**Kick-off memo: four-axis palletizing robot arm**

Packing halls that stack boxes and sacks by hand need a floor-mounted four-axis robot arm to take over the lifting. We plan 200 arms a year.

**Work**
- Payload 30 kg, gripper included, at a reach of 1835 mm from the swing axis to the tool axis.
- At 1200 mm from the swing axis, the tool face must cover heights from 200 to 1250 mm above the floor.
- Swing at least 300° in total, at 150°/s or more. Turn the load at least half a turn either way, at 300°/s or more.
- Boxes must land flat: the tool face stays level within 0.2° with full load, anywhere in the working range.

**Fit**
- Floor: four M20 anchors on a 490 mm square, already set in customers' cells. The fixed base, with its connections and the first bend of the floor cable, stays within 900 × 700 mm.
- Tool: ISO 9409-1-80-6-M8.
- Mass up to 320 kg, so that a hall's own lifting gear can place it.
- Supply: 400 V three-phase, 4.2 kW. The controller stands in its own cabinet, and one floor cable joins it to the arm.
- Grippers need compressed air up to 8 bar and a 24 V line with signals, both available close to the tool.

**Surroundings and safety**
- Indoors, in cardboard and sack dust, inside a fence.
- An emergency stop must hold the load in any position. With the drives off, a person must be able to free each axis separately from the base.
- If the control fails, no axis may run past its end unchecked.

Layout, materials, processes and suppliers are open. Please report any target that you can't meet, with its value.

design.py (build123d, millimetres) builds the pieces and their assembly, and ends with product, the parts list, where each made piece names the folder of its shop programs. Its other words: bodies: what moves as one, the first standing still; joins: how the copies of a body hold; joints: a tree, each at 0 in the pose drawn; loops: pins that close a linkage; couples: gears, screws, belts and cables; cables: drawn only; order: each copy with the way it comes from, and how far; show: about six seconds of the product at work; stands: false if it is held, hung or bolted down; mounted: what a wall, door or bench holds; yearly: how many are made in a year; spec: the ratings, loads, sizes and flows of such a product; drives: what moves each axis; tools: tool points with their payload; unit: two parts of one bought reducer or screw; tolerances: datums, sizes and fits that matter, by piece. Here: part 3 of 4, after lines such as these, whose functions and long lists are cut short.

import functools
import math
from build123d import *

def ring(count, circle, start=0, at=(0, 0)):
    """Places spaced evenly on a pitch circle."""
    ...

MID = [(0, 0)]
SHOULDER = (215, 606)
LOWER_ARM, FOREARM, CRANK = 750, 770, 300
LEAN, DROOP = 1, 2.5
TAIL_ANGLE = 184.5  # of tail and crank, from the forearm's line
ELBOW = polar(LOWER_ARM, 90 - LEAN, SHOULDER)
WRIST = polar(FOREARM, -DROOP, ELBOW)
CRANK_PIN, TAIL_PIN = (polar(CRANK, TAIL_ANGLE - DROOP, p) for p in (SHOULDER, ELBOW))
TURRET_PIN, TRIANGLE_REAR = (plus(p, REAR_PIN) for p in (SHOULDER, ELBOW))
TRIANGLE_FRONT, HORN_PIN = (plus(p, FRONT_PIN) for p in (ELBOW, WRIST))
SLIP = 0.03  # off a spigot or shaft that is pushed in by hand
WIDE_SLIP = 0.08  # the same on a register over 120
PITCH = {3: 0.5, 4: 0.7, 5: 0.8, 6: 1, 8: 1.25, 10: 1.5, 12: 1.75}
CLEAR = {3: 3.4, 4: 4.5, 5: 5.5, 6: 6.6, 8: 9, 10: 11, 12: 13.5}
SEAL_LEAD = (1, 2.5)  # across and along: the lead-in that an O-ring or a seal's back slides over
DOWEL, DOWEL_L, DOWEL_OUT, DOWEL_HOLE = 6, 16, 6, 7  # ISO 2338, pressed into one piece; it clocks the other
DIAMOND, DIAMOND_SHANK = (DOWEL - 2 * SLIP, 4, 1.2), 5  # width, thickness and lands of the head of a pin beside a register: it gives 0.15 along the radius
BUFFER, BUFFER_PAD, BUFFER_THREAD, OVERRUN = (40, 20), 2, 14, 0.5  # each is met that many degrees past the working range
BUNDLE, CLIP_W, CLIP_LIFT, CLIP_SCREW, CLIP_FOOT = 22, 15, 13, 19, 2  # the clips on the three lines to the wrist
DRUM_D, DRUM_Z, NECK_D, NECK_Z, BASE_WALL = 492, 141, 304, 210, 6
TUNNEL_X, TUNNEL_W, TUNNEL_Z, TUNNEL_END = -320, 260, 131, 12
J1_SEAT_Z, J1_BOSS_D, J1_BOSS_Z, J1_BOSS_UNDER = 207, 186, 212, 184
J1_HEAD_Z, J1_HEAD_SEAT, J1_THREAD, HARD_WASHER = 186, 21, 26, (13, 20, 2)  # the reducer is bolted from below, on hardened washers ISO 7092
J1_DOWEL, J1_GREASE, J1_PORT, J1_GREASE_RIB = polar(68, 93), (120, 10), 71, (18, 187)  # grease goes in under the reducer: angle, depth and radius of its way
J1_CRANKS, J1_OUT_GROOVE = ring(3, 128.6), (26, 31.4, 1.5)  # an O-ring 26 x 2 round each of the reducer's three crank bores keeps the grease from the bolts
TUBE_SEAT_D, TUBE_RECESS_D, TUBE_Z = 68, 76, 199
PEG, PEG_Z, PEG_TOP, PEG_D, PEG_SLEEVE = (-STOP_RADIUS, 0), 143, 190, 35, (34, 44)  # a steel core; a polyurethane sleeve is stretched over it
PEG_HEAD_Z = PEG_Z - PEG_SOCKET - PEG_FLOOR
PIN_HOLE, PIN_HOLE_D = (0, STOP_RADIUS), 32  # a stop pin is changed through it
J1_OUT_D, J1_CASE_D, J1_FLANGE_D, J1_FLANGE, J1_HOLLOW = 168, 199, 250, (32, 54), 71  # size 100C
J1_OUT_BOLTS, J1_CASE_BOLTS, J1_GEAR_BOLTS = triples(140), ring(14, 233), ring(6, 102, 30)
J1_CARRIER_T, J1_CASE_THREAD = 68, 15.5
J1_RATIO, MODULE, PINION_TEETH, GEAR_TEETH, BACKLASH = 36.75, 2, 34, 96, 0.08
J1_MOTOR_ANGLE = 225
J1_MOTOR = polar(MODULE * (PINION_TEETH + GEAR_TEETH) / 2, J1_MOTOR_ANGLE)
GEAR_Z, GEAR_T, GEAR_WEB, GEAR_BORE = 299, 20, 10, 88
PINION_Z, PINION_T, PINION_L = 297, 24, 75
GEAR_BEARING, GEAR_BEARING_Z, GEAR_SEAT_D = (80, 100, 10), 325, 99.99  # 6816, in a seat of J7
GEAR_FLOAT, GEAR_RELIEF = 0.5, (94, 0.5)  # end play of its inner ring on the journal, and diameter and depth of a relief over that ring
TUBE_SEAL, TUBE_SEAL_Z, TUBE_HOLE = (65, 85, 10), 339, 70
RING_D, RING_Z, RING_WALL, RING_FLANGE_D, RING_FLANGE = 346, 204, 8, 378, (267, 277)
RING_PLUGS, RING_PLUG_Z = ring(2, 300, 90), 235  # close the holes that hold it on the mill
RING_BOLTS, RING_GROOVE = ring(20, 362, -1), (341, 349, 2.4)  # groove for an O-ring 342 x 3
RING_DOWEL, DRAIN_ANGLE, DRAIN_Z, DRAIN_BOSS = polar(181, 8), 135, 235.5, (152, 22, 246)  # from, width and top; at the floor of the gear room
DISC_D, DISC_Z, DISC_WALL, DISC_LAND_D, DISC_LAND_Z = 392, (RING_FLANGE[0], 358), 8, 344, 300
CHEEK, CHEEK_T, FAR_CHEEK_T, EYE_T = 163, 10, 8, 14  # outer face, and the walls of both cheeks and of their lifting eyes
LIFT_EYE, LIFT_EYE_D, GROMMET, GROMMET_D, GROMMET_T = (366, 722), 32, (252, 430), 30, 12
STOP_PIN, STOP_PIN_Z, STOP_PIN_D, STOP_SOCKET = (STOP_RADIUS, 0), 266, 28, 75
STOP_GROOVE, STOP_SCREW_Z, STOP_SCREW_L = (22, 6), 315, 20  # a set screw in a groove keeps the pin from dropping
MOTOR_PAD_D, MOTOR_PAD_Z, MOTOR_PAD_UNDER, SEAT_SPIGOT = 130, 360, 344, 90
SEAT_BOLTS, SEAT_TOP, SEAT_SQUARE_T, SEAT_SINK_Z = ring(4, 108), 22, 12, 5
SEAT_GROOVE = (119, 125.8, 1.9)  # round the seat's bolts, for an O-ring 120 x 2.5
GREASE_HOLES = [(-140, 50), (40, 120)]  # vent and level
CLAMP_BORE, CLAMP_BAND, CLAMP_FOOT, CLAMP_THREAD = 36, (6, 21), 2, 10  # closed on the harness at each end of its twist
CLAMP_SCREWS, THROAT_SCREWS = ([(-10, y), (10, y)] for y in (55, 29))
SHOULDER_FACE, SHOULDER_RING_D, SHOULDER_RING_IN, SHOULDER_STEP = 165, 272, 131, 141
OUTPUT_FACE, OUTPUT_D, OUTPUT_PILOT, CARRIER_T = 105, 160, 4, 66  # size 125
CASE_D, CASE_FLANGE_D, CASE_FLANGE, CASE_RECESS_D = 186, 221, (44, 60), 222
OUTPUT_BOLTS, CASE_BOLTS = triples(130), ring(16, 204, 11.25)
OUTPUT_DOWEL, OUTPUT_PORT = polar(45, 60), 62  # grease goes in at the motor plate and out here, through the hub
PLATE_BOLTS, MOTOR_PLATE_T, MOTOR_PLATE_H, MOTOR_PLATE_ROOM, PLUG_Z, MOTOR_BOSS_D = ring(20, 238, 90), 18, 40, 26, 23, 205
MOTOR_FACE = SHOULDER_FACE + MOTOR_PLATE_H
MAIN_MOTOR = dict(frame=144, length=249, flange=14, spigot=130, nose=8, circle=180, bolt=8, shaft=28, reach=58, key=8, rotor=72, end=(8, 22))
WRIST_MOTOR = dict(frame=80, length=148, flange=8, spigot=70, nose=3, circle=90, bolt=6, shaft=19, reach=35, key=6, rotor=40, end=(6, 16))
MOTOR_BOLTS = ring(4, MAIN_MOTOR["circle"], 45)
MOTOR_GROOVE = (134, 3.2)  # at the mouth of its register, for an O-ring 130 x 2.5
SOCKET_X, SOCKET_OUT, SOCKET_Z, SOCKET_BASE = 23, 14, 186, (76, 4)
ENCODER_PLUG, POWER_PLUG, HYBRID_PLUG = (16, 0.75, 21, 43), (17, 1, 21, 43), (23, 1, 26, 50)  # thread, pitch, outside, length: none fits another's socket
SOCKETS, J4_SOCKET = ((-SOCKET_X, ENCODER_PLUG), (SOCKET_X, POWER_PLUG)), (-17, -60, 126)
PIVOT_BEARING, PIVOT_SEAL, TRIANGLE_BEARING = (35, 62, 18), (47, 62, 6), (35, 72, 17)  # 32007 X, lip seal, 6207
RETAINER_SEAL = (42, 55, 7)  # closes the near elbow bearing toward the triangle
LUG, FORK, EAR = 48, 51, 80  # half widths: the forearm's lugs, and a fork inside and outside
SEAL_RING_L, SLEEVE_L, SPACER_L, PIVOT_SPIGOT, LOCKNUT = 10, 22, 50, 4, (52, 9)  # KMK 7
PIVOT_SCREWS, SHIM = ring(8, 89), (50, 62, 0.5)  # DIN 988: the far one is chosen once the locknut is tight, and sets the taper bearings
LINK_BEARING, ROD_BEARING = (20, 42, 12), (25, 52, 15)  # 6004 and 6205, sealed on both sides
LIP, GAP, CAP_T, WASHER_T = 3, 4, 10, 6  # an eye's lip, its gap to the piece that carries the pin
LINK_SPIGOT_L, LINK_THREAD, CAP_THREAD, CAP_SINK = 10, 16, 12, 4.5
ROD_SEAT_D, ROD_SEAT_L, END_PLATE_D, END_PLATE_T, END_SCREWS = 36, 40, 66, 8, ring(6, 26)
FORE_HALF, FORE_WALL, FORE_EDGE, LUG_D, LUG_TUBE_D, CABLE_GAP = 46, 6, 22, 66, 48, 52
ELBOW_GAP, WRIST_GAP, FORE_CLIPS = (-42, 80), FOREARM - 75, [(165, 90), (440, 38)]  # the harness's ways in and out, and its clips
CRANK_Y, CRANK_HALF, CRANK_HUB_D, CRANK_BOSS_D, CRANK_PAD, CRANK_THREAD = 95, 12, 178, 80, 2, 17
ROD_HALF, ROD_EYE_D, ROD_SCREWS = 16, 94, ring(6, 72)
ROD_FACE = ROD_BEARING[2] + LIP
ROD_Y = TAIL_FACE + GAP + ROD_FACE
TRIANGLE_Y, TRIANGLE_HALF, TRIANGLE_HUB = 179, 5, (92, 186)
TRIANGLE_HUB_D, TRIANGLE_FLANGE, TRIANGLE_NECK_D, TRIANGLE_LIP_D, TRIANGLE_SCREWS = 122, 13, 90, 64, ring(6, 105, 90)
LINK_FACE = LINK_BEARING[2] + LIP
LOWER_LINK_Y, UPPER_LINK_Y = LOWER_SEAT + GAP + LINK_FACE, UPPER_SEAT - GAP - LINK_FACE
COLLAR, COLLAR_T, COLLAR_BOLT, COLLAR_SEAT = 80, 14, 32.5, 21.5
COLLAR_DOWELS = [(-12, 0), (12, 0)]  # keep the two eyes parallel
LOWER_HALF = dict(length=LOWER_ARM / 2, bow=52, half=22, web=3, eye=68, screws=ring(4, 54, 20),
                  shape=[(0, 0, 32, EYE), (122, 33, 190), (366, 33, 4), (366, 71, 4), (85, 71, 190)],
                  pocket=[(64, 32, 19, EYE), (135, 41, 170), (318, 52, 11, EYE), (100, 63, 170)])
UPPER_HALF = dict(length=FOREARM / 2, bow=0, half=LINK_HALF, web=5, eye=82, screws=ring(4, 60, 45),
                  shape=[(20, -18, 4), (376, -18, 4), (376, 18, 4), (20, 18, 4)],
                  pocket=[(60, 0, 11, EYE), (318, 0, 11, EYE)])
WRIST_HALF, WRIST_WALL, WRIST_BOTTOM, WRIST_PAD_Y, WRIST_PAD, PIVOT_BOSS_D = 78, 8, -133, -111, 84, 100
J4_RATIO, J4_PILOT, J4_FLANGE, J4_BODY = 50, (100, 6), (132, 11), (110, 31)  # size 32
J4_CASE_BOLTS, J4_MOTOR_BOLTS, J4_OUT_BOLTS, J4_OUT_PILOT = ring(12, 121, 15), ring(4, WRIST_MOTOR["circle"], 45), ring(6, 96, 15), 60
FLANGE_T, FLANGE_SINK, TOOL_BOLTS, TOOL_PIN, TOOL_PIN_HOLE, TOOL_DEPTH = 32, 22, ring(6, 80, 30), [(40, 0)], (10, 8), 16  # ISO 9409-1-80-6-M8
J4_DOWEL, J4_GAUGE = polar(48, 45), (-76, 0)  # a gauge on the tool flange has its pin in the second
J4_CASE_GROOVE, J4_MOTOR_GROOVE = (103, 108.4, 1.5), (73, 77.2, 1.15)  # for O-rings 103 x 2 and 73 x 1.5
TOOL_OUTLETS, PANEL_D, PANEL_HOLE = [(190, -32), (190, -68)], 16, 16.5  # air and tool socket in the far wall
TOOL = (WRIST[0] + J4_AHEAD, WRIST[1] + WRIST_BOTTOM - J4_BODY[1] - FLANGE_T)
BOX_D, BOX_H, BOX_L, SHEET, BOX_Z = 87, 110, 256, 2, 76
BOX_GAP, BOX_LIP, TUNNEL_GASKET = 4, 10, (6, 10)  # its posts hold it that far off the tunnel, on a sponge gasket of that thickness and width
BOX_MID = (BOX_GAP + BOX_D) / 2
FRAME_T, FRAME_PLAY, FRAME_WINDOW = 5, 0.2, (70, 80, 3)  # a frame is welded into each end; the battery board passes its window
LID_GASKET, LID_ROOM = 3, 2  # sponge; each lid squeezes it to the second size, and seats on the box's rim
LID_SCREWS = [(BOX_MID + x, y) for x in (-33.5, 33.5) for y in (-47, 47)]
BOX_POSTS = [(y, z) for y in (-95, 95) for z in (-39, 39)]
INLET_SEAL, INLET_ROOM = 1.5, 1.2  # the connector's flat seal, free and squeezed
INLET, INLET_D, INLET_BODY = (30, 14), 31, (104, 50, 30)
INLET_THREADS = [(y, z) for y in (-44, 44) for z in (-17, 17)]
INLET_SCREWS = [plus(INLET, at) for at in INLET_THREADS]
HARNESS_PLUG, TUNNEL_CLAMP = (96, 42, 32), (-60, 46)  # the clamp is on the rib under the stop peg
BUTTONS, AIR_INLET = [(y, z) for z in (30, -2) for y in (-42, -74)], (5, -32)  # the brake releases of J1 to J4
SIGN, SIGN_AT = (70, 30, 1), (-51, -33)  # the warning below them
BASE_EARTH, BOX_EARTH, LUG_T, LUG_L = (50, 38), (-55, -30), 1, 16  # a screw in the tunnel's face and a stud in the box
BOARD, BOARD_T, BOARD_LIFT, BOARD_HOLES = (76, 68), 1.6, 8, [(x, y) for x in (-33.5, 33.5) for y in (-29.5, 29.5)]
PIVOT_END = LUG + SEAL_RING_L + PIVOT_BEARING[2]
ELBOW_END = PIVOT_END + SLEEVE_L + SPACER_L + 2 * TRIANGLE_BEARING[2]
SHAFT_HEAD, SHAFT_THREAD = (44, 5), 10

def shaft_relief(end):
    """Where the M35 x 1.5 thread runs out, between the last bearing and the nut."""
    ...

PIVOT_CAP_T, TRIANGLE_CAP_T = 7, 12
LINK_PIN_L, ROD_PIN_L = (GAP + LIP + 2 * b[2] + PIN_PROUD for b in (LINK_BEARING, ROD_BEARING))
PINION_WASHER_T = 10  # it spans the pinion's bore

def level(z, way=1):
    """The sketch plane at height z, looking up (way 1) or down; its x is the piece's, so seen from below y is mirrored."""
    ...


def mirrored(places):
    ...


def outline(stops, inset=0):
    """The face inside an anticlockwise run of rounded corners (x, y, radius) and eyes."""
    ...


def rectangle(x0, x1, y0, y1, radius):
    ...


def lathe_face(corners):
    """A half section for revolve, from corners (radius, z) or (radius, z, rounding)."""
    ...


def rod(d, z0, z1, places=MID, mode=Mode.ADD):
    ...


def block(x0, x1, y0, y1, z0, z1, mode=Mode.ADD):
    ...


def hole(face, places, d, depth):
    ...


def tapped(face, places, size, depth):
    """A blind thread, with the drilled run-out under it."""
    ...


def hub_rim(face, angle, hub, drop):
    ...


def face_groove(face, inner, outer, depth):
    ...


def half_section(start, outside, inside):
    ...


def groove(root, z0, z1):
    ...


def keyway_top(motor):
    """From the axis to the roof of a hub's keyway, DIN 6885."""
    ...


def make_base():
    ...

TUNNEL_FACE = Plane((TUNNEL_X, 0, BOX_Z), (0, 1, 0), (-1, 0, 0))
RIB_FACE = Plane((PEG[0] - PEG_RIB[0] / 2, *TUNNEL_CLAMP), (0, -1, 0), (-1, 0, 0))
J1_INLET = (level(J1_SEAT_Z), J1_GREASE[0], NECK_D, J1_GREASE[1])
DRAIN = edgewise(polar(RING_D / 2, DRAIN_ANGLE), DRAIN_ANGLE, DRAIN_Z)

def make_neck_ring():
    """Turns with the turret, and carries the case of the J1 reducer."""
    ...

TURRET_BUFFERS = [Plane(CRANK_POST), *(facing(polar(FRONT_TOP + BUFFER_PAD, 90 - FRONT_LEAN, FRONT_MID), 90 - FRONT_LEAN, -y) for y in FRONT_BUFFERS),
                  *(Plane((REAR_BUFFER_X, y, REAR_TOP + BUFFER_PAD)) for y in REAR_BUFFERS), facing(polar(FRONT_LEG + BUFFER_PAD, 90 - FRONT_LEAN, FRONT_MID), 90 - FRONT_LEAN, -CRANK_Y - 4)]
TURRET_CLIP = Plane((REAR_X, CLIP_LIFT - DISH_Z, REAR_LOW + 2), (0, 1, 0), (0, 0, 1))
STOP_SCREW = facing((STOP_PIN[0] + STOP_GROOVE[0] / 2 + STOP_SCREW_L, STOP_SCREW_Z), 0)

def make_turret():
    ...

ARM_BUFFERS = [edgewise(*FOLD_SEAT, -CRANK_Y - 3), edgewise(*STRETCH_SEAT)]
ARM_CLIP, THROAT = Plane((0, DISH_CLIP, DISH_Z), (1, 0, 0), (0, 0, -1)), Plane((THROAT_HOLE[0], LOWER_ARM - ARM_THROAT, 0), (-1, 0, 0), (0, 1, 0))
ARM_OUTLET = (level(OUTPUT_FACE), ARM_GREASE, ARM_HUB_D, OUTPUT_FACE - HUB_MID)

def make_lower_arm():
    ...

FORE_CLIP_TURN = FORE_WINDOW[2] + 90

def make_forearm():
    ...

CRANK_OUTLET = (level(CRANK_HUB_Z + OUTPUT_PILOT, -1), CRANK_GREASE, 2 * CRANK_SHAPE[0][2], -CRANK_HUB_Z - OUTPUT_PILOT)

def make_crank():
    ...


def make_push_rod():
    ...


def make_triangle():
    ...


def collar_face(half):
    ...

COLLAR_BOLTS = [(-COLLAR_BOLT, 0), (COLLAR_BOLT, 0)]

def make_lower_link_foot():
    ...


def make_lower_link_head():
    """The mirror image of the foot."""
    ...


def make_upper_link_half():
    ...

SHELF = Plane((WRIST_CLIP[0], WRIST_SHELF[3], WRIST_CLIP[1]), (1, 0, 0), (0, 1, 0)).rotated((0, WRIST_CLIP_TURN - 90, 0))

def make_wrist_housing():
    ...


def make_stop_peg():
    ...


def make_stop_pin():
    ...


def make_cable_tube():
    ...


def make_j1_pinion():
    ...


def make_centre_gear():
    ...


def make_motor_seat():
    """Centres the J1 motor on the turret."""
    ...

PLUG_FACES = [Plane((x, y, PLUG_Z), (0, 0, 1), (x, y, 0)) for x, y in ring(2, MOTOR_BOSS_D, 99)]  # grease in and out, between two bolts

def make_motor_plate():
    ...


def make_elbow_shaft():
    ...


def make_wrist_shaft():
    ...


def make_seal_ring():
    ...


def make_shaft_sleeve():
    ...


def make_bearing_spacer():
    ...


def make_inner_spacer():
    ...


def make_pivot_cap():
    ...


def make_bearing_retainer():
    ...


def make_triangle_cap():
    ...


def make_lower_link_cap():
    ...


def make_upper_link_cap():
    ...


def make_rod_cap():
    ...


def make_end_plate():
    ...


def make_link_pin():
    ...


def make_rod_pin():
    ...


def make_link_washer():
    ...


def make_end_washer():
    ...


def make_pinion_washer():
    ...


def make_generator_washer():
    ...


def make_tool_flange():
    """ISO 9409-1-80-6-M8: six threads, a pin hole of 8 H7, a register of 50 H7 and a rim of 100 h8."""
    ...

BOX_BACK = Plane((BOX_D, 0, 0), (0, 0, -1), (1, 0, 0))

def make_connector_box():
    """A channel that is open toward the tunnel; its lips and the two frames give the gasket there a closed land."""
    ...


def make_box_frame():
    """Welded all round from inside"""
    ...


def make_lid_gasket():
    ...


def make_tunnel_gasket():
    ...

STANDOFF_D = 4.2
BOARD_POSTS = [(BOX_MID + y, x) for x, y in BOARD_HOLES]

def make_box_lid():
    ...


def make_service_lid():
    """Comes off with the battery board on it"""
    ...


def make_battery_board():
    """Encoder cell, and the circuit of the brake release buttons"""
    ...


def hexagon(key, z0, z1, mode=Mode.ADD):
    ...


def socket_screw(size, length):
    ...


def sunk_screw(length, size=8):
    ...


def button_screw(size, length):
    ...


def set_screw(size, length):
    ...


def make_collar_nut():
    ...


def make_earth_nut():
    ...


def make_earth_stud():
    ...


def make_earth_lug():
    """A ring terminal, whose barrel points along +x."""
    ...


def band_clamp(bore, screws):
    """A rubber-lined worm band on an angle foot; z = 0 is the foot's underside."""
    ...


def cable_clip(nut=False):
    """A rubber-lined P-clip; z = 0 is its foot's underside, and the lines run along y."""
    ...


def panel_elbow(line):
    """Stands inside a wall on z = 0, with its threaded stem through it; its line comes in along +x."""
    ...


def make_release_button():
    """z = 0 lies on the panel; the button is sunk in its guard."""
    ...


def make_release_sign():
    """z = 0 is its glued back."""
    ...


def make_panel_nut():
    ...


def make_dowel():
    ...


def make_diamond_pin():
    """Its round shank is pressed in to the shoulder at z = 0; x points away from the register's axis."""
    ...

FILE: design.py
def make_blanking_plug():
    """Its lip snaps out under the drum's roof."""
    with BuildPart() as plug:
        rod(PIN_HOLE_D + 4, 0, 1.5)
        rod(PIN_HOLE_D, -BASE_WALL, 0)
        rod(PIN_HOLE_D + 3, -BASE_WALL - 2, -BASE_WALL)
        rod(PIN_HOLE_D - 6, -BASE_WALL - 2, 0, mode=Mode.SUBTRACT)
    return plug.part


def make_locknut():
    d, thickness = LOCKNUT
    with BuildPart() as nut:
        revolve(lathe_face([(17.5, 0), (22, 0), (d / 2, 2.3), (d / 2, thickness), (17.5, thickness)]), Axis.Z)
        with PolarLocations(d / 2, 4):
            Box(4, 5, 2 * thickness, mode=Mode.SUBTRACT)
    return nut.part


def annulus(bore, d, z0, z1):
    with BuildPart() as piece:
        rod(d, z0, z1)
        rod(bore, z0, z1, mode=Mode.SUBTRACT)
    return piece.part


def ball_bearing(bore, d, width):
    """Inner and outer ring; balls and seals are drawn with the outer."""
    land = bore + 0.32 * (d - bore)
    with BuildPart() as outer:
        race = d / 2 - 0.16 * (d - bore)
        revolve(lathe_face([(land / 2 + 0.05, 0.4), (race, 0.4), (race, 0), (d / 2, 0), (d / 2, width), (race, width), (race, width - 0.4), (land / 2 + 0.05, width - 0.4)]), Axis.Z)
    return annulus(bore, land, 0, width), outer.part


def taper_bearing(bore, d, width):
    """The cone with its rollers, whose back face is z = 0, and the cup."""
    b, o = bore / 2, d / 2
    with BuildPart() as cone:
        revolve(lathe_face([(b, 0), (b + 7, 0), (b + 7, 2), (o - 2, 3), (o - 5.5, width - 2), (b + 4, width - 2), (b + 4, width), (b, width)]), Axis.Z)
    with BuildPart() as cup:
        revolve(lathe_face([(o - 2.22, 4), (o, 4), (o, width), (o - 5.99, width)]), Axis.Z)
    return cone.part, cup.part


def lip_seal(bore, d, width):
    """DIN 3760 A: the rubber skin is 0.2 over its seat."""
    b, o = bore / 2, d / 2 + 0.1
    with BuildPart() as seal:
        revolve(lathe_face([(b - 0.2, 1.5), (b + 1.5, 0.8), (b + 2.5, width - 1.5), (o - 1.5, width - 1.5), (o - 1.5, 0), (o, 0), (o, width), (b + 0.5, width)]), Axis.Z)
    return seal.part


def o_ring(bore, cord):
    with BuildPart() as seal:
        Torus((bore + cord) / 2, cord / 2)
    return seal.part


def key_span(motor):
    """The parallel key's ends along the shaft, and its height."""
    return 4 - motor["reach"], 4 - motor["reach"] + {8: 40, 6: 20}[motor["key"]], {8: 7, 6: 6}[motor["key"]]


def key_floor(motor):
    return motor["shaft"] / 2 - {8: 4, 6: 3.5}[motor["key"]]


def shaft_key(motor):
    """DIN 6885 A, drawn in its place on the motor's shaft."""
    z0, z1, height = key_span(motor)
    with BuildPart() as key:
        with BuildSketch(Plane.YZ.offset(key_floor(motor))), Locations((0, (z0 + z1) / 2)):
            SlotOverall(z1 - z0, motor["key"], rotation=90)
        extrude(amount=height)
    return key.part


def motor_zones(motor):
    """Where stator, brake and encoder lie along the motor, and the bore that holds them."""
    length = motor["length"]
    return [(round(a * length), round(b * length)) for a, b in ((0.14, 0.58), (0.68, 0.8), (0.85, 0.94))], round(0.84 * motor["frame"])


def motor_case(motor):
    """z = 0 is the flange's face; the shaft points down and the sockets stand on the -y side."""
    half, length, main = motor["frame"] / 2, motor["length"], motor is MAIN_MOTOR
    (stator, brake, encoder), bore = motor_zones(motor)
    bolts = ring(4, motor["circle"], 45)
    with BuildPart() as case:
        extrude(outline(rectangle(-half, half, -half, half, 0.11 * half)), length, dir=(0, 0, 1))
        with BuildSketch(level(motor["flange"])), Locations(*[(math.copysign(half, x), math.copysign(half, y)) for x, y in bolts]):
            RectangleRounded(0.76 * half, 0.76 * half, 0.26 * half)
        extrude(amount=length, mode=Mode.SUBTRACT)
        chamfer(case.faces().sort_by(Axis.Z)[-1].edges(), 1)
        rod(motor["spigot"] - (WIDE_SLIP if main else SLIP), -motor["nose"], 0)
        hole(level(motor["flange"]), bolts, CLEAR[motor["bolt"]], motor["flange"])
        rod(bore, stator[0] - 8, stator[1] + 8, mode=Mode.SUBTRACT)
        rod(bore - 10, *brake, mode=Mode.SUBTRACT)
        rod(bore - 10, encoder[0], length - 5, mode=Mode.SUBTRACT)
        rod(motor["shaft"] + 7.06, -motor["nose"], encoder[0], mode=Mode.SUBTRACT)
        if main:
            block(-SOCKET_BASE[0] / 2, SOCKET_BASE[0] / 2, -half - SOCKET_BASE[1], 1 - half, SOCKET_Z + 8, length - 4)
            for x, (thread, *_) in SOCKETS:
                with Locations(Location((x, 1 - half, SOCKET_Z + 22), (90, 0, 0))):
                    Cylinder(10, SOCKET_OUT + 1, align=(Align.CENTER, Align.CENTER, Align.MIN))
                with Locations((x, -half - SOCKET_OUT, SOCKET_Z + 22)):
                    Sphere(10.5)
                rod(19, SOCKET_Z, SOCKET_Z + 22, [(x, -half - SOCKET_OUT)])
                rod(thread, SOCKET_Z - 10, SOCKET_Z, [(x, -half - SOCKET_OUT)])
        else:
            x, y, z = J4_SOCKET
            block(x - 22, x, y - 12.5, 1 - half, z - 13, z + 13)
            with Locations(Location(J4_SOCKET, (0, 90, 0))):
                Cylinder(HYBRID_PLUG[0] / 2, 10, align=(Align.CENTER, Align.CENTER, Align.MIN))
    return case.part


def motor_rotor(motor):
    (stator, brake, encoder), _ = motor_zones(motor)
    shoulder = -motor["nose"] - 2
    with BuildPart() as rotor:
        revolve(half_section(-motor["reach"], [(motor["shaft"] - 0.01, shoulder), (motor["shaft"] + 7, stator[0]), (motor["rotor"], stator[1]),
                                               (motor["shaft"] + 7, brake[1] + 2), (12, encoder[1])], []), Axis.Z)
        add(shaft_key(motor), mode=Mode.SUBTRACT)
        tapped(level(-motor["reach"], -1), MID, *motor["end"])
    return rotor.part


def motor_parts(motor):
    """Case, stator, rotor, brake and encoder."""
    (stator, brake, encoder), bore = motor_zones(motor)
    return (motor_case(motor), annulus(motor["rotor"] + 1.2, bore, *stator), motor_rotor(motor),
            annulus(motor["shaft"] + 7.4, bore - 10, *brake), annulus(12.2, 0.45 * motor["frame"], *encoder))


def motor_plug(thread, pitch, d, length):
    """Screws on to a motor's socket; z = 0 is its mouth."""
    with BuildPart() as plug:
        revolve(half_section(0, [(d, length)], [(thread, 11), (0, length)]), Axis.Z)
    return plug.part


def j1_reducer():
    """Case, output carrier and hollow input; z = 0 is the output face."""
    low, high = J1_FLANGE
    with BuildPart() as case:
        revolve(half_section(10, [(J1_CASE_D - WIDE_SLIP, low), (J1_FLANGE_D, high), (J1_CASE_D, 66)], [(J1_OUT_D + 0.1, 22), (176, 54), (J1_OUT_D + 0.1, 66)]), Axis.Z)
        hole(level(high), J1_CASE_BOLTS, CLEAR[10], high - low)
        groove(*J1_CASE_GROOVE)
    with BuildPart() as output:
        revolve(half_section(0, [(J1_OUT_D - WIDE_SLIP, 22.05), (175.9, 53.95), (J1_OUT_D, J1_CARRIER_T)], [(J1_HOLLOW, 44.95, SEAL_LEAD, None), (84.1, 52.05), (80.1, J1_CARRIER_T)]), Axis.Z)
        hole(level(0, -1), mirrored(J1_OUT_BOLTS), 12, J1_THREAD)
        hole(level(0, -1), mirrored([J1_DOWEL]), DIAMOND_SHANK, DOWEL_L - DOWEL_OUT)
        rod(24, 0, 8, J1_CRANKS, Mode.SUBTRACT)
        rod(20, J1_CARRIER_T, J1_CARRIER_T + 1, J1_CRANKS)
        rod(46, J1_CARRIER_T + 1, J1_CARRIER_T + 12, J1_CRANKS)
    gear, bearing = GEAR_Z - J1_SEAT_Z, GEAR_BEARING_Z - J1_SEAT_Z
    with BuildPart() as centre:
        revolve(half_section(45, [(84, 52), (80, J1_CARRIER_T + 1), (82, gear - 10), (116, gear), (GEAR_BORE - SLIP, gear + 12), (85, bearing), (GEAR_BEARING[0] - 0.01, bearing + 11)], [(69, bearing + 11)]), Axis.Z)
        hole(level(gear), J1_GEAR_BOLTS, 6, 10)
    return case.part, output.part, centre.part


J1_CASE_GROOVE, CASE_GROOVE, OUTPUT_GROOVE = (194.2, 22, 26), (181.2, 71, 75), (147, 155, 2.4)  # for O-rings of 3
INPUT_END, INPUT_TOP = 10, MOTOR_FACE - OUTPUT_FACE - MAIN_MOTOR["nose"] - 2


def shoulder_reducer():
    """Case, output carrier with its three spur gears, and input gear; z = 0 is the output face."""
    low, high = CASE_FLANGE
    with BuildPart() as case:
        revolve(half_section(12, [(CASE_D - WIDE_SLIP, low), (CASE_FLANGE_D, high), (CASE_D - WIDE_SLIP, 77)], [(OUTPUT_D + 0.1, 24), (170, 56), (OUTPUT_D + 0.1, 77)]), Axis.Z)
        hole(level(high), CASE_BOLTS, CLEAR[8], high - low)
        groove(*CASE_GROOVE)
    with BuildPart() as output:
        revolve(half_section(0, [(OUTPUT_D - WIDE_SLIP, 24.05), (169.9, 55.95), (OUTPUT_D, CARRIER_T)], [(36, 24), (26, 34), (46, CARRIER_T)]), Axis.Z)
        hole(level(CARRIER_T), OUTPUT_BOLTS, CLEAR[12], CARRIER_T)
        hole(level(0, -1), mirrored([OUTPUT_DOWEL]), DOWEL, DOWEL_HOLE)
        rod(62, 0, 24, ring(3, 80.6), Mode.SUBTRACT)
        rod(22, 8, 24, ring(3, 80.6))
        rod(56, 11, 23, ring(3, 80.6))
        face_groove(level(0, -1), *OUTPUT_GROOVE)
    floor = INPUT_TOP - MAIN_MOTOR["reach"] + MAIN_MOTOR["nose"] + 1
    with BuildPart() as gear:
        revolve(half_section(INPUT_END, [(24, 24), (20, 36), (43, INPUT_TOP)], [(CLEAR[8], floor), (MAIN_MOTOR["shaft"], INPUT_TOP)]), Axis.Z)
        block(0, keyway_top(MAIN_MOTOR), -4, 4, floor, INPUT_TOP, Mode.SUBTRACT)
    return case.part, output.part, gear.part


GENERATOR_END = 14


def j4_gearhead():
    """Case, output and wave generator; z = 0 is the face that lies on the wrist, and +z points to the tool."""
    (pilot, pilot_l), (flange, flange_t), (body, face) = J4_PILOT, J4_FLANGE, J4_BODY
    with BuildPart() as case:
        revolve(half_section(1 - pilot_l, [(pilot - SLIP, 0), (flange, flange_t), (body, 17)], [(84.1, 5), (92.1, 12), (84.1, 17)]), Axis.Z)
        hole(level(flange_t), J4_CASE_BOLTS, CLEAR[5], flange_t)
    with BuildPart() as output:
        revolve(half_section(-3, [(84, 5.05), (92, 11.95), (84, 17.3), (body, face), (J4_OUT_PILOT - SLIP, face + 4)], [(74, 16), (32, 23), (0, face + 4)]), Axis.Z)
        hole(level(face), J4_OUT_BOLTS, 6, 12)
        hole(level(face), [J4_DOWEL], DIAMOND_SHANK, DOWEL_L - DOWEL_OUT)
    top = WRIST_BOTTOM - WRIST_PAD_Y + WRIST_MOTOR["nose"] + 2
    with BuildPart() as generator:
        revolve(half_section(top, [(32, -2), (73.9, GENERATOR_END)], [(WRIST_MOTOR["shaft"], GENERATOR_END)]), Axis.Z)
        block(0, keyway_top(WRIST_MOTOR), -3, 3, top, GENERATOR_END, Mode.SUBTRACT)
    return case.part, output.part, generator.part


def make_buffer():
    with BuildPart() as buffer:
        revolve(lathe_face([(0, -12), (4, -12), (4, 0), (BUFFER[0] / 2, 0), (BUFFER[0] / 2 - 1, BUFFER[1], 3), (0, BUFFER[1])]), Axis.Z)
    return buffer.part


def make_grommet():
    with BuildPart() as grommet:
        r = GROMMET_D / 2
        revolve(lathe_face([(10, -GROMMET_T - 3), (r + 2, -GROMMET_T - 3), (r + 2, -GROMMET_T), (r, -GROMMET_T), (r, 0), (r + 2.5, 0), (r + 2.5, 5, 2), (10, 5)]), Axis.Z)
    return grommet.part


POST_L = BOX_D - SHEET


def make_box_post():
    with BuildPart() as post:
        hexagon(8, 0, POST_L)
        rod(5, -10, 0)
        rod(5, POST_L - 12, POST_L, mode=Mode.SUBTRACT)
    return post.part


INLET_SHAPE = rectangle(-INLET_BODY[0] / 2, INLET_BODY[0] / 2, -INLET_BODY[1] / 2, INLET_BODY[1] / 2, 4)


def make_base_connector():
    """z = 0 lies on its seal, inside the box's back wall; the neck takes the floor cable and the face opposite the harness."""
    with BuildPart() as connector:
        extrude(outline(INLET_SHAPE), INLET_BODY[2], dir=(0, 0, -1))
        rod(INLET_D - 1, 0, 20)
        hole(level(0), INLET_THREADS, 4, 10)
    return connector.part


def make_connector_seal():
    with BuildPart() as seal:
        extrude(outline(INLET_SHAPE), INLET_SEAL, dir=(0, 0, 1))
        hole(level(INLET_SEAL), MID, INLET_D, INLET_SEAL)
        hole(level(INLET_SEAL), INLET_THREADS, CLEAR[4], INLET_SEAL)
    return seal.part


def make_harness_plug():
    length, width, depth = HARNESS_PLUG
    with BuildPart() as plug:
        extrude(outline(rectangle(-length / 2, length / 2, -width / 2, width / 2, 4)), depth, dir=(0, 0, -1))
    return plug.part


# ================================================================ where the pieces go
def across(at, near=0, turn=0, way=1):
    """A place on an axis across the arm, that far toward the near side; z points to the near side (way 1) or the far."""
    return Pos(at[0], -near, at[1]) * Rot(90, 0, 0) * Rot(0, 0, turn) * Rot(0 if way > 0 else 180, 0, 0)


def up(z):
    return Pos(0, 0, z)


def radial(at, z):
    """That place, with its x pointing away from the axis."""
    return Pos(*at, z) * Rot(0, 0, math.degrees(math.atan2(at[1], at[0])))


def each(place, piece, places, z):
    return [place * Pos(x, y, z) * piece for x, y in places]


OVER = Rot(180, 0, 0)
AT_ARM, AT_FOREARM = across(SHOULDER, 0, -LEAN), across(ELBOW, 0, -DROOP)
CRANK_TURN = TAIL_ANGLE - DROOP - 180
AT_CRANK = across(SHOULDER, -CRANK_Y, CRANK_TURN)
AT_J1_MOTOR = Pos(*J1_MOTOR, MOTOR_PAD_Z + SEAT_TOP)
# a gap of the centre gear faces the pinion's first tooth
J1_ROTOR_TURN, GEAR_TURN = J1_MOTOR_ANGLE - 180, 180 / GEAR_TEETH
AT_J1_ROTOR = AT_J1_MOTOR * Rot(0, 0, J1_ROTOR_TURN)
AT_SHOULDERS = [across(SHOULDER, way * OUTPUT_FACE) * Rot(0, 0 if way > 0 else 180, 0) for way in (1, -1)]
AT_OUTPUTS = [AT_ARM * up(OUTPUT_FACE), AT_CRANK * up(CRANK_Y - OUTPUT_FACE) * OVER]
AT_MOTOR_PLATES = [p * up(SHOULDER_FACE - OUTPUT_FACE) for p in AT_SHOULDERS]
AT_MOTORS = [AT_J1_MOTOR, *(p * up(MOTOR_PLATE_H) for p in AT_MOTOR_PLATES)]
AT_ROTORS = [AT_J1_ROTOR, *AT_MOTORS[1:]]
AT_J4 = Pos(TOOL[0], 0, WRIST[1] + WRIST_BOTTOM) * OVER
AT_J4_MOTOR = Pos(TOOL[0], 0, WRIST[1] + WRIST_PAD_Y) * Rot(0, 0, 180)
AT_J4_ROTOR = Pos(TOOL[0], 0, WRIST[1] + WRIST_PAD_Y)
AT_FORKS = [across(ELBOW, 0, -LEAN, 1), across(ELBOW, 0, -LEAN, -1), across(WRIST), across(WRIST, way=-1)]
AT_TRIANGLE_BEARINGS = [across(ELBOW, PIVOT_END + SLEEVE_L + k * (SPACER_L + TRIANGLE_BEARING[2])) for k in (0, 1)]
AT_LOWER_HALVES = [across(TURRET_PIN, LOWER_LINK_Y, 90 - LEAN), across(TRIANGLE_REAR, LOWER_LINK_Y, 270 - LEAN, -1)]
AT_UPPER_HALVES = [across(TRIANGLE_FRONT, UPPER_LINK_Y, -DROOP, -1), across(HORN_PIN, UPPER_LINK_Y, 180 - DROOP)]
AT_ROD = across(CRANK_PIN, -ROD_Y, -LEAN)

# each eye, with z toward its cap and z = 0 on the face that carries its pin
AT_LINK_EYES = [p * up(-LINK_FACE - GAP) for p in (AT_LOWER_HALVES[0], AT_LOWER_HALVES[1] * OVER, *AT_UPPER_HALVES)]
AT_ROD_EYES = [p * up(-ROD_FACE - GAP) for p in (AT_ROD, AT_ROD * Pos(0, LOWER_ARM) * OVER)]
AT_END_PLATES = [p * up(-ROD_SEAT_L) * OVER for p in AT_ROD_EYES]
AT_COLLARS = [p * collar_face(h).location for p, h in ((AT_LOWER_HALVES[1], LOWER_HALF), (AT_UPPER_HALVES[0], UPPER_HALF))]
AT_BOX = Pos(TUNNEL_X, 0, BOX_Z) * Rot(90, 0, 0) * Rot(0, 180, 0)
AT_LIDS = [AT_BOX * OVER * up(BOX_L / 2), AT_BOX * up(BOX_L / 2)]
AT_BOX_BACK = AT_BOX * BOX_BACK.location
AT_INLET = AT_BOX_BACK * Pos(*INLET, -SHEET - INLET_ROOM)
AT_BOARD = AT_LIDS[1] * Pos(BOX_MID, 0, SHEET - BOARD_LIFT) * OVER * Rot(0, 0, -90)
AT_ENCODER_PLUGS, AT_POWER_PLUGS = ([p * Pos(x, -MAIN_MOTOR["frame"] / 2 - SOCKET_OUT, SOCKET_Z) * OVER for p in AT_MOTORS] for x, _ in SOCKETS)
AT_J4_PLUG = AT_J4_MOTOR * Pos(J4_SOCKET) * Rot(0, 90, 0)
AT_CLAMPS, AT_THROAT = [RIB_FACE.location, up(DISC_Z[1])], AT_ARM * THROAT.location
AT_CLIPS = [TURRET_CLIP.location, AT_ARM * ARM_CLIP.location, across(WRIST) * SHELF.location]
AT_FORE_CLIPS = [AT_FOREARM * Pos(*at, FORE_WALL - FORE_HALF) * Rot(0, 0, FORE_CLIP_TURN) for at in FORE_CLIPS]
AT_BUFFERS = [face.location for face in TURRET_BUFFERS] + [AT_ARM * face.location for face in ARM_BUFFERS]
AT_GREASE_PLUGS = [p * face.location * up(-2) for p, face in ((Pos(), hub_rim(*J1_INLET)), (Pos(), DRAIN), (AT_ARM, hub_rim(*ARM_OUTLET)), (AT_CRANK, hub_rim(*CRANK_OUTLET)))]
AT_DIAMOND_PINS = [radial(J1_DOWEL, J1_SEAT_Z) * OVER, radial(RING_DOWEL, RING_FLANGE[1]), *(p * radial(OUTPUT_DOWEL, 0) for p in AT_OUTPUTS), AT_J4 * radial(J4_DOWEL, J4_BODY[1])]
AT_DOWELS = [p * Pos(*at, -DOWEL_L / 2) for p in AT_COLLARS for at in COLLAR_DOWELS]
AT_BUTTONS = [AT_BOX_BACK * Pos(*at) for at in BUTTONS]
AT_AIR_INLET = AT_BOX_BACK * Pos(*AIR_INLET, -SHEET) * Rot(0, 180, 0)
AT_AIR_OUTLET, AT_TOOL_SOCKET = (across(WRIST) * Pos(*at, WRIST_WALL - WRIST_HALF) for at in TOOL_OUTLETS)
AT_PANEL_NUTS = [*(p * up(-SHEET) * OVER for p in (*AT_BUTTONS, AT_AIR_INLET)), *(p * up(-WRIST_WALL) * OVER for p in (AT_AIR_OUTLET, AT_TOOL_SOCKET))]
AT_EARTHS = [TUNNEL_FACE.location * Pos(*BASE_EARTH) * Rot(0, 0, 180), AT_BOX_BACK * Pos(*BOX_EARTH, -SHEET) * OVER]
EYE_IN, LINK_CAP_Z, ROD_CAP_Z = GAP + LIP, GAP + 2 * LINK_FACE, GAP + 2 * ROD_FACE

if __name__ == "__main__":
    case, stator, rotor, brake, encoder = motor_parts(MAIN_MOTOR)
    j4_case, j4_stator, j4_rotor, j4_brake, j4_encoder = motor_parts(WRIST_MOTOR)
    j1_case, j1_output, j1_input = j1_reducer()
    reducer_case, reducer_output, input_gear = shoulder_reducer()
    gearhead_case, gearhead_output, wave_generator = j4_gearhead()
    gear_inner, gear_outer = ball_bearing(*GEAR_BEARING)
    triangle_inner, triangle_outer = ball_bearing(*TRIANGLE_BEARING)
    link_inner, link_outer = ball_bearing(*LINK_BEARING)
    rod_inner, rod_outer = ball_bearing(*ROD_BEARING)
    cone, cup = taper_bearing(*PIVOT_BEARING)
    motor_plate, upper_half, pivot_cap, seal_ring = make_motor_plate(), make_upper_link_half(), make_pivot_cap(), make_seal_ring()
    link_pin, link_washer, lower_cap, upper_cap = make_link_pin(), make_link_washer(), make_lower_link_cap(), make_upper_link_cap()
    rod_pin, washer, rod_cap, end_plate = make_rod_pin(), make_end_washer(), make_rod_cap(), make_end_plate()
    key, buffer, grommet, post, locknut, nut = shaft_key(MAIN_MOTOR), make_buffer(), make_grommet(), make_box_post(), make_locknut(), make_collar_nut()
    pivot_seal, motor_ring, case_ring, output_ring = lip_seal(*PIVOT_SEAL), o_ring(130, 2.5), o_ring(181, 3), o_ring(148, 3)
    frame, lid_gasket = make_box_frame(), make_lid_gasket()
    clamp, lug, shim = band_clamp(CLAMP_BORE, CLAMP_SCREWS), make_earth_lug(), annulus(SHIM[0], SHIM[1] - 0.1, 0, SHIM[2])
    small_plug, large_plug, standoff, cap_screw = set_screw(6, 6), set_screw(10, 10), annulus(3, STANDOFF_D, 0, BOARD_LIFT), socket_screw(4, 16)
    power_plug, encoder_plug, button, panel_nut, air_elbow = motor_plug(*POWER_PLUG), motor_plug(*ENCODER_PLUG), make_release_button(), make_panel_nut(), panel_elbow(8)
    dowel, diamond_pin, clip, nut_clip, hard_washer = make_dowel(), make_diamond_pin(), cable_clip(), cable_clip(nut=True), annulus(*HARD_WASHER[:2], 0, HARD_WASHER[2])
    HERE, REDUCER = Pos(), up(J1_SEAT_Z)
    assembly = Compound(children=[
        make_base(),  # Base-1
        Pos(*PEG, PEG_Z) * make_stop_peg(),  # Stop peg-1
        Pos(*PEG, PEG_HEAD_Z) * OVER * socket_screw(8, 25),  # Peg screw-1
        Pos(*PEG, PEG_Z) * annulus(*PEG_SLEEVE, 0, PEG_TOP - PEG_Z),  # Peg sleeve-1
        Pos(*PIN_HOLE, DRUM_Z) * make_blanking_plug(),  # Blanking plug-1
        Pos(*STOP_PIN, STOP_PIN_Z) * OVER * make_stop_pin(),  # Stop pin-1
        STOP_SCREW.location * set_screw(5, STOP_SCREW_L),  # Stop screw-1
        AT_BOX * make_connector_box(),  # Connector box-1
        *[p * up(-LID_ROOM - FRAME_T) * frame for p in AT_LIDS],  # Box frame
        *[p * up(-LID_ROOM) * lid_gasket for p in AT_LIDS],  # Lid gasket
        TUNNEL_FACE.location * up(BOX_GAP - TUNNEL_GASKET[0]) * make_tunnel_gasket(),  # Tunnel gasket-1
        AT_LIDS[0] * make_box_lid(),  # Box lid-1
        AT_LIDS[1] * make_service_lid(),  # Service lid-1
        *[s for p in AT_LIDS for s in each(p, button_screw(4, 10), LID_SCREWS, SHEET)],  # Lid screw
        *each(TUNNEL_FACE.location, post, BOX_POSTS, 0),  # Box post
        *each(AT_BOX_BACK, button_screw(5, 10), BOX_POSTS, 0),  # Box screw
        AT_INLET * make_base_connector(),  # Base connector-1
        AT_INLET * make_connector_seal(),  # Connector seal-1
        AT_INLET * up(-INLET_BODY[2]) * make_harness_plug(),  # Harness plug-1
        *[p * button for p in AT_BUTTONS],  # Release button
        AT_BOX_BACK * Pos(*SIGN_AT) * make_release_sign(),  # Release sign-1
        *[p * air_elbow for p in (AT_AIR_INLET, AT_AIR_OUTLET)],  # Air bulkhead
        AT_TOOL_SOCKET * panel_elbow(6),  # Tool socket-1
        *[p * panel_nut for p in AT_PANEL_NUTS],  # Panel nut
        *each(AT_BOX_BACK, button_screw(4, 10), INLET_SCREWS, 0),  # Lid screw
        *[p * lug for p in AT_EARTHS],  # Earth lug
        AT_EARTHS[0] * up(LUG_T) * button_screw(5, 10),  # Earth screw-1
        AT_EARTHS[1] * up(-SHEET) * make_earth_stud(),  # Earth stud-1
        AT_EARTHS[1] * up(LUG_T) * make_earth_nut(),  # Earth nut-1
        *[p * clamp for p in AT_CLAMPS],  # Harness clamp
        *[s for p in AT_CLAMPS for s in each(p, button_screw(5, 10), CLAMP_SCREWS, CLAMP_FOOT)],  # Clamp screw
        AT_THROAT * band_clamp(BUNDLE, THROAT_SCREWS),  # Throat clamp-1
        *each(AT_THROAT, button_screw(5, 10), THROAT_SCREWS, CLAMP_FOOT),  # Clamp screw
        *[p * clip for p in AT_CLIPS],  # Cable clip
        *[p * Pos(CLIP_SCREW, 0, CLIP_FOOT) * button_screw(5, 10) for p in AT_CLIPS],  # Clamp screw
        *[p * nut_clip for p in AT_FORE_CLIPS],  # Forearm clip
        *[p * Pos(CLIP_SCREW, 0, -FORE_WALL) * OVER * button_screw(5, 12) for p in AT_FORE_CLIPS],  # Forearm clip screw
        *each(AT_LIDS[1] * up(SHEET) * OVER, standoff, BOARD_POSTS, 0),  # Board standoff
        AT_BOARD * make_battery_board(),  # Battery board-1
        *each(AT_BOARD, socket_screw(3, 6), BOARD_HOLES, BOARD_T),  # Board screw
        up(TUBE_Z) * make_cable_tube(),  # Cable tube-1
        up(TUBE_Z + 17.6) * o_ring(66, 2.5),  # Tube O-ring-1
        REDUCER * j1_case,  # J1 reducer case-1
        REDUCER * j1_output,  # J1 reducer output-1
        REDUCER * Rot(0, 0, GEAR_TURN) * j1_input,  # J1 reducer input-1
        REDUCER * up(24) * o_ring(194, 3),  # J1 case O-ring-1
        *each(REDUCER, o_ring(J1_OUT_GROOVE[0], 2), J1_CRANKS, -J1_OUT_GROOVE[2] / 2),  # J1 output O-ring
        *each(OVER, hard_washer, mirrored(J1_OUT_BOLTS), -J1_HEAD_Z),  # Hardened washer
        *each(OVER, socket_screw(12, 45), mirrored(J1_OUT_BOLTS), HARD_WASHER[2] - J1_HEAD_Z),  # J1 output bolt
        *[p * diamond_pin for p in AT_DIAMOND_PINS],  # Diamond pin
        *[p * dowel for p in AT_DOWELS],  # Dowel
        *[p * large_plug for p in AT_GREASE_PLUGS],  # Grease plug
        *each(AT_OUTPUTS[0], socket_screw(12, 90), OUTPUT_BOLTS, CARRIER_T),  # Output bolt
        *each(AT_OUTPUTS[1], socket_screw(12, 80), OUTPUT_BOLTS, CARRIER_T),  # Crank bolt
        *each(REDUCER, socket_screw(10, 35), J1_CASE_BOLTS, J1_FLANGE[1]),  # J1 case bolt
        make_neck_ring(),  # Neck ring-1
        up(RING_FLANGE[1] - 1.2) * o_ring(342, 3),  # Neck O-ring-1
        up(GEAR_Z) * Rot(0, 0, GEAR_TURN) * make_centre_gear(),  # Centre gear-1
        *each(Rot(0, 0, GEAR_TURN), socket_screw(6, 20), J1_GEAR_BOLTS, GEAR_Z + GEAR_WEB),  # Gear screw
        up(GEAR_BEARING_Z + GEAR_FLOAT) * gear_inner,  # Gear bearing inner-1
        up(GEAR_BEARING_Z + GEAR_FLOAT) * gear_outer,  # Gear bearing outer-1
        up(TUBE_SEAL_Z) * lip_seal(*TUBE_SEAL),  # Tube seal-1
        make_turret(),  # Turret-1
        *each(OVER, socket_screw(8, 25), mirrored(RING_BOLTS), -RING_FLANGE[0]),  # Ring bolt
        *each(HERE, large_plug, GREASE_HOLES, DISC_Z[1]),  # Turret grease plug
        *each(HERE, large_plug, RING_PLUGS, RING_PLUG_Z),  # Ring plug
        *[p * buffer for p in AT_BUFFERS],  # Buffer
        *[across(GROMMET, way * CHEEK, 0, way) * grommet for way in (1, -1)],  # Grommet
        Pos(*J1_MOTOR, MOTOR_PAD_Z) * make_motor_seat(),  # Motor seat-1
        Pos(*J1_MOTOR, MOTOR_PAD_Z + SEAT_GROOVE[2] / 2) * o_ring(120, 2.5),  # Seat O-ring-1
        *each(Pos(*J1_MOTOR), socket_screw(8, 20), SEAT_BOLTS, MOTOR_PAD_Z + SEAT_SINK_Z),  # Seat bolt, thread lock
        *[p * case for p in AT_MOTORS],  # Motor case
        *[p * stator for p in AT_MOTORS],  # Motor stator
        *[p * rotor for p in AT_ROTORS],  # Motor rotor
        *[p * brake for p in AT_MOTORS],  # Motor brake
        *[p * encoder for p in AT_MOTORS],  # Motor encoder
        *[p * key for p in AT_ROTORS],  # Motor key
        *[p * up(-MOTOR_GROOVE[1] / 2) * motor_ring for p in AT_MOTORS],  # Motor O-ring
        *[s for p in AT_MOTORS for s in each(p, socket_screw(8, 25), MOTOR_BOLTS, MAIN_MOTOR["flange"])],  # Motor bolt
        *[p * power_plug for p in AT_POWER_PLUGS],  # Motor plug
        *[p * encoder_plug for p in AT_ENCODER_PLUGS],  # Encoder plug
        AT_J4_PLUG * motor_plug(*HYBRID_PLUG),  # J4 plug-1
        Pos(*J1_MOTOR, PINION_Z) * Rot(0, 0, J1_ROTOR_TURN) * make_j1_pinion(),  # J1 pinion-1
        Pos(*J1_MOTOR, PINION_Z) * OVER * make_pinion_washer(),  # Pinion washer-1
        Pos(*J1_MOTOR, PINION_Z - PINION_WASHER_T) * OVER * sunk_screw(50),  # Pinion screw-1
        *[p * reducer_case for p in AT_SHOULDERS],  # Shoulder reducer case
        *[p * reducer_output for p in AT_OUTPUTS],  # Shoulder reducer output
        *[p * input_gear for p in AT_SHOULDERS],  # Shoulder input gear
        *[p * up(INPUT_END) * OVER * socket_screw(8, 50) for p in AT_SHOULDERS],  # Input gear screw
        *[p * up(73) * case_ring for p in AT_SHOULDERS],  # Case O-ring
        *[p * up(1.2) * output_ring for p in AT_SHOULDERS],  # Output O-ring
        *[s for p in AT_SHOULDERS for s in each(p, socket_screw(8, 35), CASE_BOLTS, CASE_FLANGE[1])],  # Case bolt
        *[p * motor_plate for p in AT_MOTOR_PLATES],  # Motor plate
        *[s for p in AT_MOTOR_PLATES for s in each(p, socket_screw(8, 30), PLATE_BOLTS, MOTOR_PLATE_T)],  # Plate bolt
        *[p * face.location * up(-0.5) * small_plug for p in AT_MOTOR_PLATES for face in PLUG_FACES],  # Shoulder grease plug
        AT_ARM * make_lower_arm(),  # Lower arm-1
        AT_CRANK * make_crank(),  # Crank-1
        AT_FOREARM * make_forearm(),  # Forearm-1
        across(ELBOW) * make_elbow_shaft(),  # Elbow shaft-1
        across(WRIST) * make_wrist_shaft(),  # Wrist shaft-1
        *[p * up(LUG) * seal_ring for p in AT_FORKS],  # Seal ring
        *[p * up(FORK + PIVOT_SEAL[2] + 0.5) * OVER * pivot_seal for p in AT_FORKS],  # Pivot seal
        *[p * up(LUG + SEAL_RING_L) * cone for p in AT_FORKS],  # Pivot cone
        *[p * up(LUG + SEAL_RING_L) * cup for p in AT_FORKS],  # Pivot cup
        *[p * up(PIVOT_END) * shim for p in AT_FORKS],  # Pivot shim
        *[across(p, end) * locknut for p, end in ((ELBOW, ELBOW_END), (WRIST, PIVOT_END))],  # Locknut
        AT_FORKS[0] * up(EAR) * make_bearing_retainer(),  # Bearing retainer-1
        AT_FORKS[0] * up(EAR) * lip_seal(*RETAINER_SEAL),  # Retainer seal-1
        *[p * up(EAR) * pivot_cap for p in AT_FORKS[1:]],  # Pivot cap
        *[s for p, z in zip(AT_FORKS, (CAP_T - CAP_SINK, *3 * [PIVOT_CAP_T])) for s in each(p, cap_screw, PIVOT_SCREWS, EAR + z)],  # Pivot screw
        across(ELBOW, TRIANGLE_Y) * make_triangle(),  # Triangle-1
        AT_TRIANGLE_BEARINGS[0] * up(-SLEEVE_L) * make_shaft_sleeve(),  # Shaft sleeve-1
        AT_TRIANGLE_BEARINGS[1] * up(-SPACER_L) * make_bearing_spacer(),  # Bearing spacer-1
        AT_TRIANGLE_BEARINGS[1] * up(-SPACER_L) * make_inner_spacer(),  # Inner spacer-1
        *[p * triangle_inner for p in AT_TRIANGLE_BEARINGS],  # Triangle bearing inner
        *[p * triangle_outer for p in AT_TRIANGLE_BEARINGS],  # Triangle bearing outer
        across(ELBOW, TRIANGLE_HUB[1]) * make_triangle_cap(),  # Triangle cap-1
        *each(across(ELBOW, TRIANGLE_HUB[1]), cap_screw, TRIANGLE_SCREWS, TRIANGLE_CAP_T - CAP_SINK),  # Triangle cap screw
        AT_ROD * make_push_rod(),  # Push rod-1
        *[p * rod_pin for p in AT_ROD_EYES],  # Rod pin
        *[p * end_plate for p in AT_END_PLATES],  # End plate
        *[s for p in AT_END_PLATES for s in each(p, cap_screw, END_SCREWS, END_PLATE_T - CAP_SINK)],  # End plate screw
        *[p * up(EYE_IN + k * ROD_BEARING[2]) * rod_inner for p in AT_ROD_EYES for k in (0, 1)],  # Rod bearing inner
        *[p * up(EYE_IN + k * ROD_BEARING[2]) * rod_outer for p in AT_ROD_EYES for k in (0, 1)],  # Rod bearing outer
        *[p * up(ROD_PIN_L) * washer for p in AT_ROD_EYES],  # End washer
        *[p * up(ROD_PIN_L + WASHER_T) * sunk_screw(25) for p in AT_ROD_EYES],  # Rod pin screw
        *[p * up(ROD_CAP_Z) * rod_cap for p in AT_ROD_EYES],  # Rod cap
        *[s for p in AT_ROD_EYES for s in each(p, cap_screw, ROD_SCREWS, ROD_CAP_Z + CAP_T - CAP_SINK)],  # Rod cap screw
        AT_LOWER_HALVES[0] * make_lower_link_foot(),  # Lower link foot-1
        AT_LOWER_HALVES[1] * make_lower_link_head(),  # Lower link head-1
        *[p * upper_half for p in AT_UPPER_HALVES],  # Upper link half
        *[s for p in AT_COLLARS for s in each(p * OVER, socket_screw(6, 35), COLLAR_BOLTS, COLLAR_T)],  # Collar bolt
        *[s for p in AT_COLLARS for s in each(p, nut, COLLAR_BOLTS, COLLAR_T)],  # Collar nut
        *[p * link_pin for p in AT_LINK_EYES],  # Link pin
        *[p * up(EYE_IN + k * LINK_BEARING[2]) * link_inner for p in AT_LINK_EYES for k in (0, 1)],  # Link bearing inner
        *[p * up(EYE_IN + k * LINK_BEARING[2]) * link_outer for p in AT_LINK_EYES for k in (0, 1)],  # Link bearing outer
        *[p * up(LINK_PIN_L) * link_washer for p in AT_LINK_EYES],  # Link washer
        *[p * up(LINK_PIN_L + WASHER_T) * sunk_screw(60) for p in AT_LINK_EYES],  # Link pin screw
        *[p * up(LINK_CAP_Z) * lower_cap for p in AT_LINK_EYES[:2]],  # Lower link cap
        *[p * up(LINK_CAP_Z) * upper_cap for p in AT_LINK_EYES[2:]],  # Upper link cap
        *[s for p, h in zip(AT_LINK_EYES, 2 * [LOWER_HALF] + 2 * [UPPER_HALF]) for s in each(p, cap_screw, h["screws"], LINK_CAP_Z + CAP_T - CAP_SINK)],  # Link cap screw
        across(WRIST) * make_wrist_housing(),  # Wrist housing-1
        AT_J4 * gearhead_case,  # J4 gearhead case-1
        AT_J4 * gearhead_output,  # J4 gearhead output-1
        AT_J4 * wave_generator,  # J4 wave generator-1
        AT_J4 * up(GENERATOR_END) * make_generator_washer(),  # Generator washer-1
        AT_J4 * up(GENERATOR_END + WASHER_T) * sunk_screw(20, 6),  # Generator screw-1
        AT_J4 * up(-J4_CASE_GROOVE[2] / 2) * o_ring(J4_CASE_GROOVE[0], 2),  # J4 case O-ring-1
        AT_J4_MOTOR * up(-J4_MOTOR_GROOVE[2] / 2) * o_ring(J4_MOTOR_GROOVE[0], 1.5),  # J4 motor O-ring-1
        *each(AT_J4, socket_screw(5, 20), J4_CASE_BOLTS, J4_FLANGE[1]),  # Gearhead screw
        AT_J4_MOTOR * j4_case,  # J4 motor case-1
        AT_J4_MOTOR * j4_stator,  # J4 motor stator-1
        AT_J4_ROTOR * j4_rotor,  # J4 motor rotor-1
        AT_J4_MOTOR * j4_brake,  # J4 motor brake-1
        AT_J4_MOTOR * j4_encoder,  # J4 motor encoder-1
        AT_J4_ROTOR * shaft_key(WRIST_MOTOR),  # J4 key-1
        *each(AT_J4_MOTOR, socket_screw(6, 20), J4_MOTOR_BOLTS, WRIST_MOTOR["flange"]),  # J4 motor screw
        AT_J4 * up(J4_BODY[1]) * make_tool_flange(),  # Tool flange-1
        *each(AT_J4, socket_screw(6, 20), J4_OUT_BOLTS, J4_BODY[1] + FLANGE_T - FLANGE_SINK),  # Flange screw
    ])


# ================================================================ product
WHITE, BLACK, DARK = "#e4e6e9 paint", "#2b2b2d paint", "blackened steel"


def made(name, material, finish, **more):
    return name, {"folder": name.lower().replace(" ", "_"), "material": material, "finish": finish, **more}


def threads(male, d, places, start, end, pitch=None):
    return [{"male": male, "d": d, "pitch": pitch or PITCH[d], "from": [x, y, start], "to": [x, y, end]} for x, y in places]


def end_thread(motor):
    return threads(False, motor["end"][0], MID, -motor["reach"], motor["end"][1] - motor["reach"])


def bought(name, finish, grams, material="steel", **more):
    return {"bought": name, "finish": finish, "material": material, "grams": grams, **more}


def copies(name, first, last=None):
    return [f"{name}-{k}" for k in range(first, (last or first) + 1)]

def one(*names, k=1):
    return [f"{name}-{k}" for name in names]


MAIN_SERVO = "AC servo motor 2.5 kW 400 V, 8 N m at 3000 rpm, 5000 rpm at most, with shaft oil seal, 24 V brake 12 N m, PTC thermal protector and multi-turn absolute encoder"
WRIST_SERVO = "AC servo motor 750 W 400 V, 2.4 N m at 3000 rpm, with shaft oil seal, 24 V brake 3.2 N m, PTC thermal protector and multi-turn absolute encoder"
J1_UNIT = "hollow cycloidal reducer, size 100C, 36.75:1, 980 N m, with main bearings and seal"
SHOULDER_UNIT = "cycloidal reducer, size 125, 1225 N m, with main bearings, seal and input gear (J2 161:1, J3 121:1)"
J4_UNIT = "strain wave gearhead, size 32, 50:1, 99 N m, with crossed roller bearing"
CONNECTOR = "hybrid bulkhead connector with keyed, latched plug, 16 power poles 25 A 630 V, earth and 48 signal poles, with cable gland and brass inserts"
IRON, DUCTILE, ALLOY, BAR = "cast iron", "ductile iron", "aluminium A356", "aluminium 6061-T6"  # the ductile iron is EN-GJS-500-7; the foundry treats A356 to T6
STEEL, SHAFT, GEAR_STEEL, SHEET_STEEL = "steel C45", "alloy steel 42CrMo4", "case-hardening steel 16MnCr5", "steel DC01"
PLATE_STEEL, SPONGE = "mild steel S235", "foam"  # the sponge is closed-cell EPDM, self-adhesive on one face

PIECES = dict([
    made("Base", DUCTILE, WHITE), made("Neck ring", IRON, WHITE), made("Turret", DUCTILE, WHITE), made("Crank", DUCTILE, WHITE),
    *(made(name, ALLOY, WHITE) for name in ("Lower arm", "Forearm", "Push rod", "Triangle", "Lower link foot", "Lower link head", "Upper link half", "Wrist housing")),
    *(made(name, BAR, WHITE) for name in ("Motor plate", "Motor seat", "Pivot cap", "Bearing retainer", "Triangle cap", "Lower link cap", "Upper link cap", "Rod cap")),
    made("Stop peg", SHAFT, WHITE), made("Stop pin", SHAFT, WHITE), made("End plate", STEEL, WHITE), made("Bearing spacer", BAR, "aluminium"),
    *(made(name, STEEL, "steel") for name in ("Cable tube", "Inner spacer", "Link washer", "End washer", "Pinion washer", "Generator washer")),
    *(made(name, SHAFT, "steel") for name in ("Seal ring", "Shaft sleeve", "Link pin", "Rod pin")),
    *(made(name, SHAFT, "steel", threads=threads(True, 35, MID, shaft_relief(end)[2], end + SHAFT_THREAD, 1.5)) for name, end in (("Elbow shaft", ELBOW_END), ("Wrist shaft", PIVOT_END))),
    *(made(name, GEAR_STEEL, "steel") for name in ("J1 pinion", "Centre gear")),
    made("Tool flange", STEEL, DARK),
    *(made(name, SHEET_STEEL, BLACK) for name in ("Connector box", "Box lid", "Service lid")),
    made("Box frame", PLATE_STEEL, BLACK), *(made(name, SPONGE, "black rubber") for name in ("Lid gasket", "Tunnel gasket")),
    made("Battery board", "FR4", "green"),
    ("Motor case", bought(MAIN_SERVO, BLACK, 3600, "aluminium",
                          threads=[t for x, (d, pitch, *_) in SOCKETS for t in threads(True, d, [(x, -MAIN_MOTOR["frame"] / 2 - SOCKET_OUT)], SOCKET_Z, SOCKET_Z - 10, pitch)])),
    ("Motor stator", bought(MAIN_SERVO, "copper", 4200)), ("Motor brake", bought(MAIN_SERVO, "zinc steel", 1200)), ("Motor encoder", bought(MAIN_SERVO, "green plastic", 100, "PBT-GF30")),
    ("Motor rotor", bought(MAIN_SERVO, "steel", 2900, threads=end_thread(MAIN_MOTOR))),
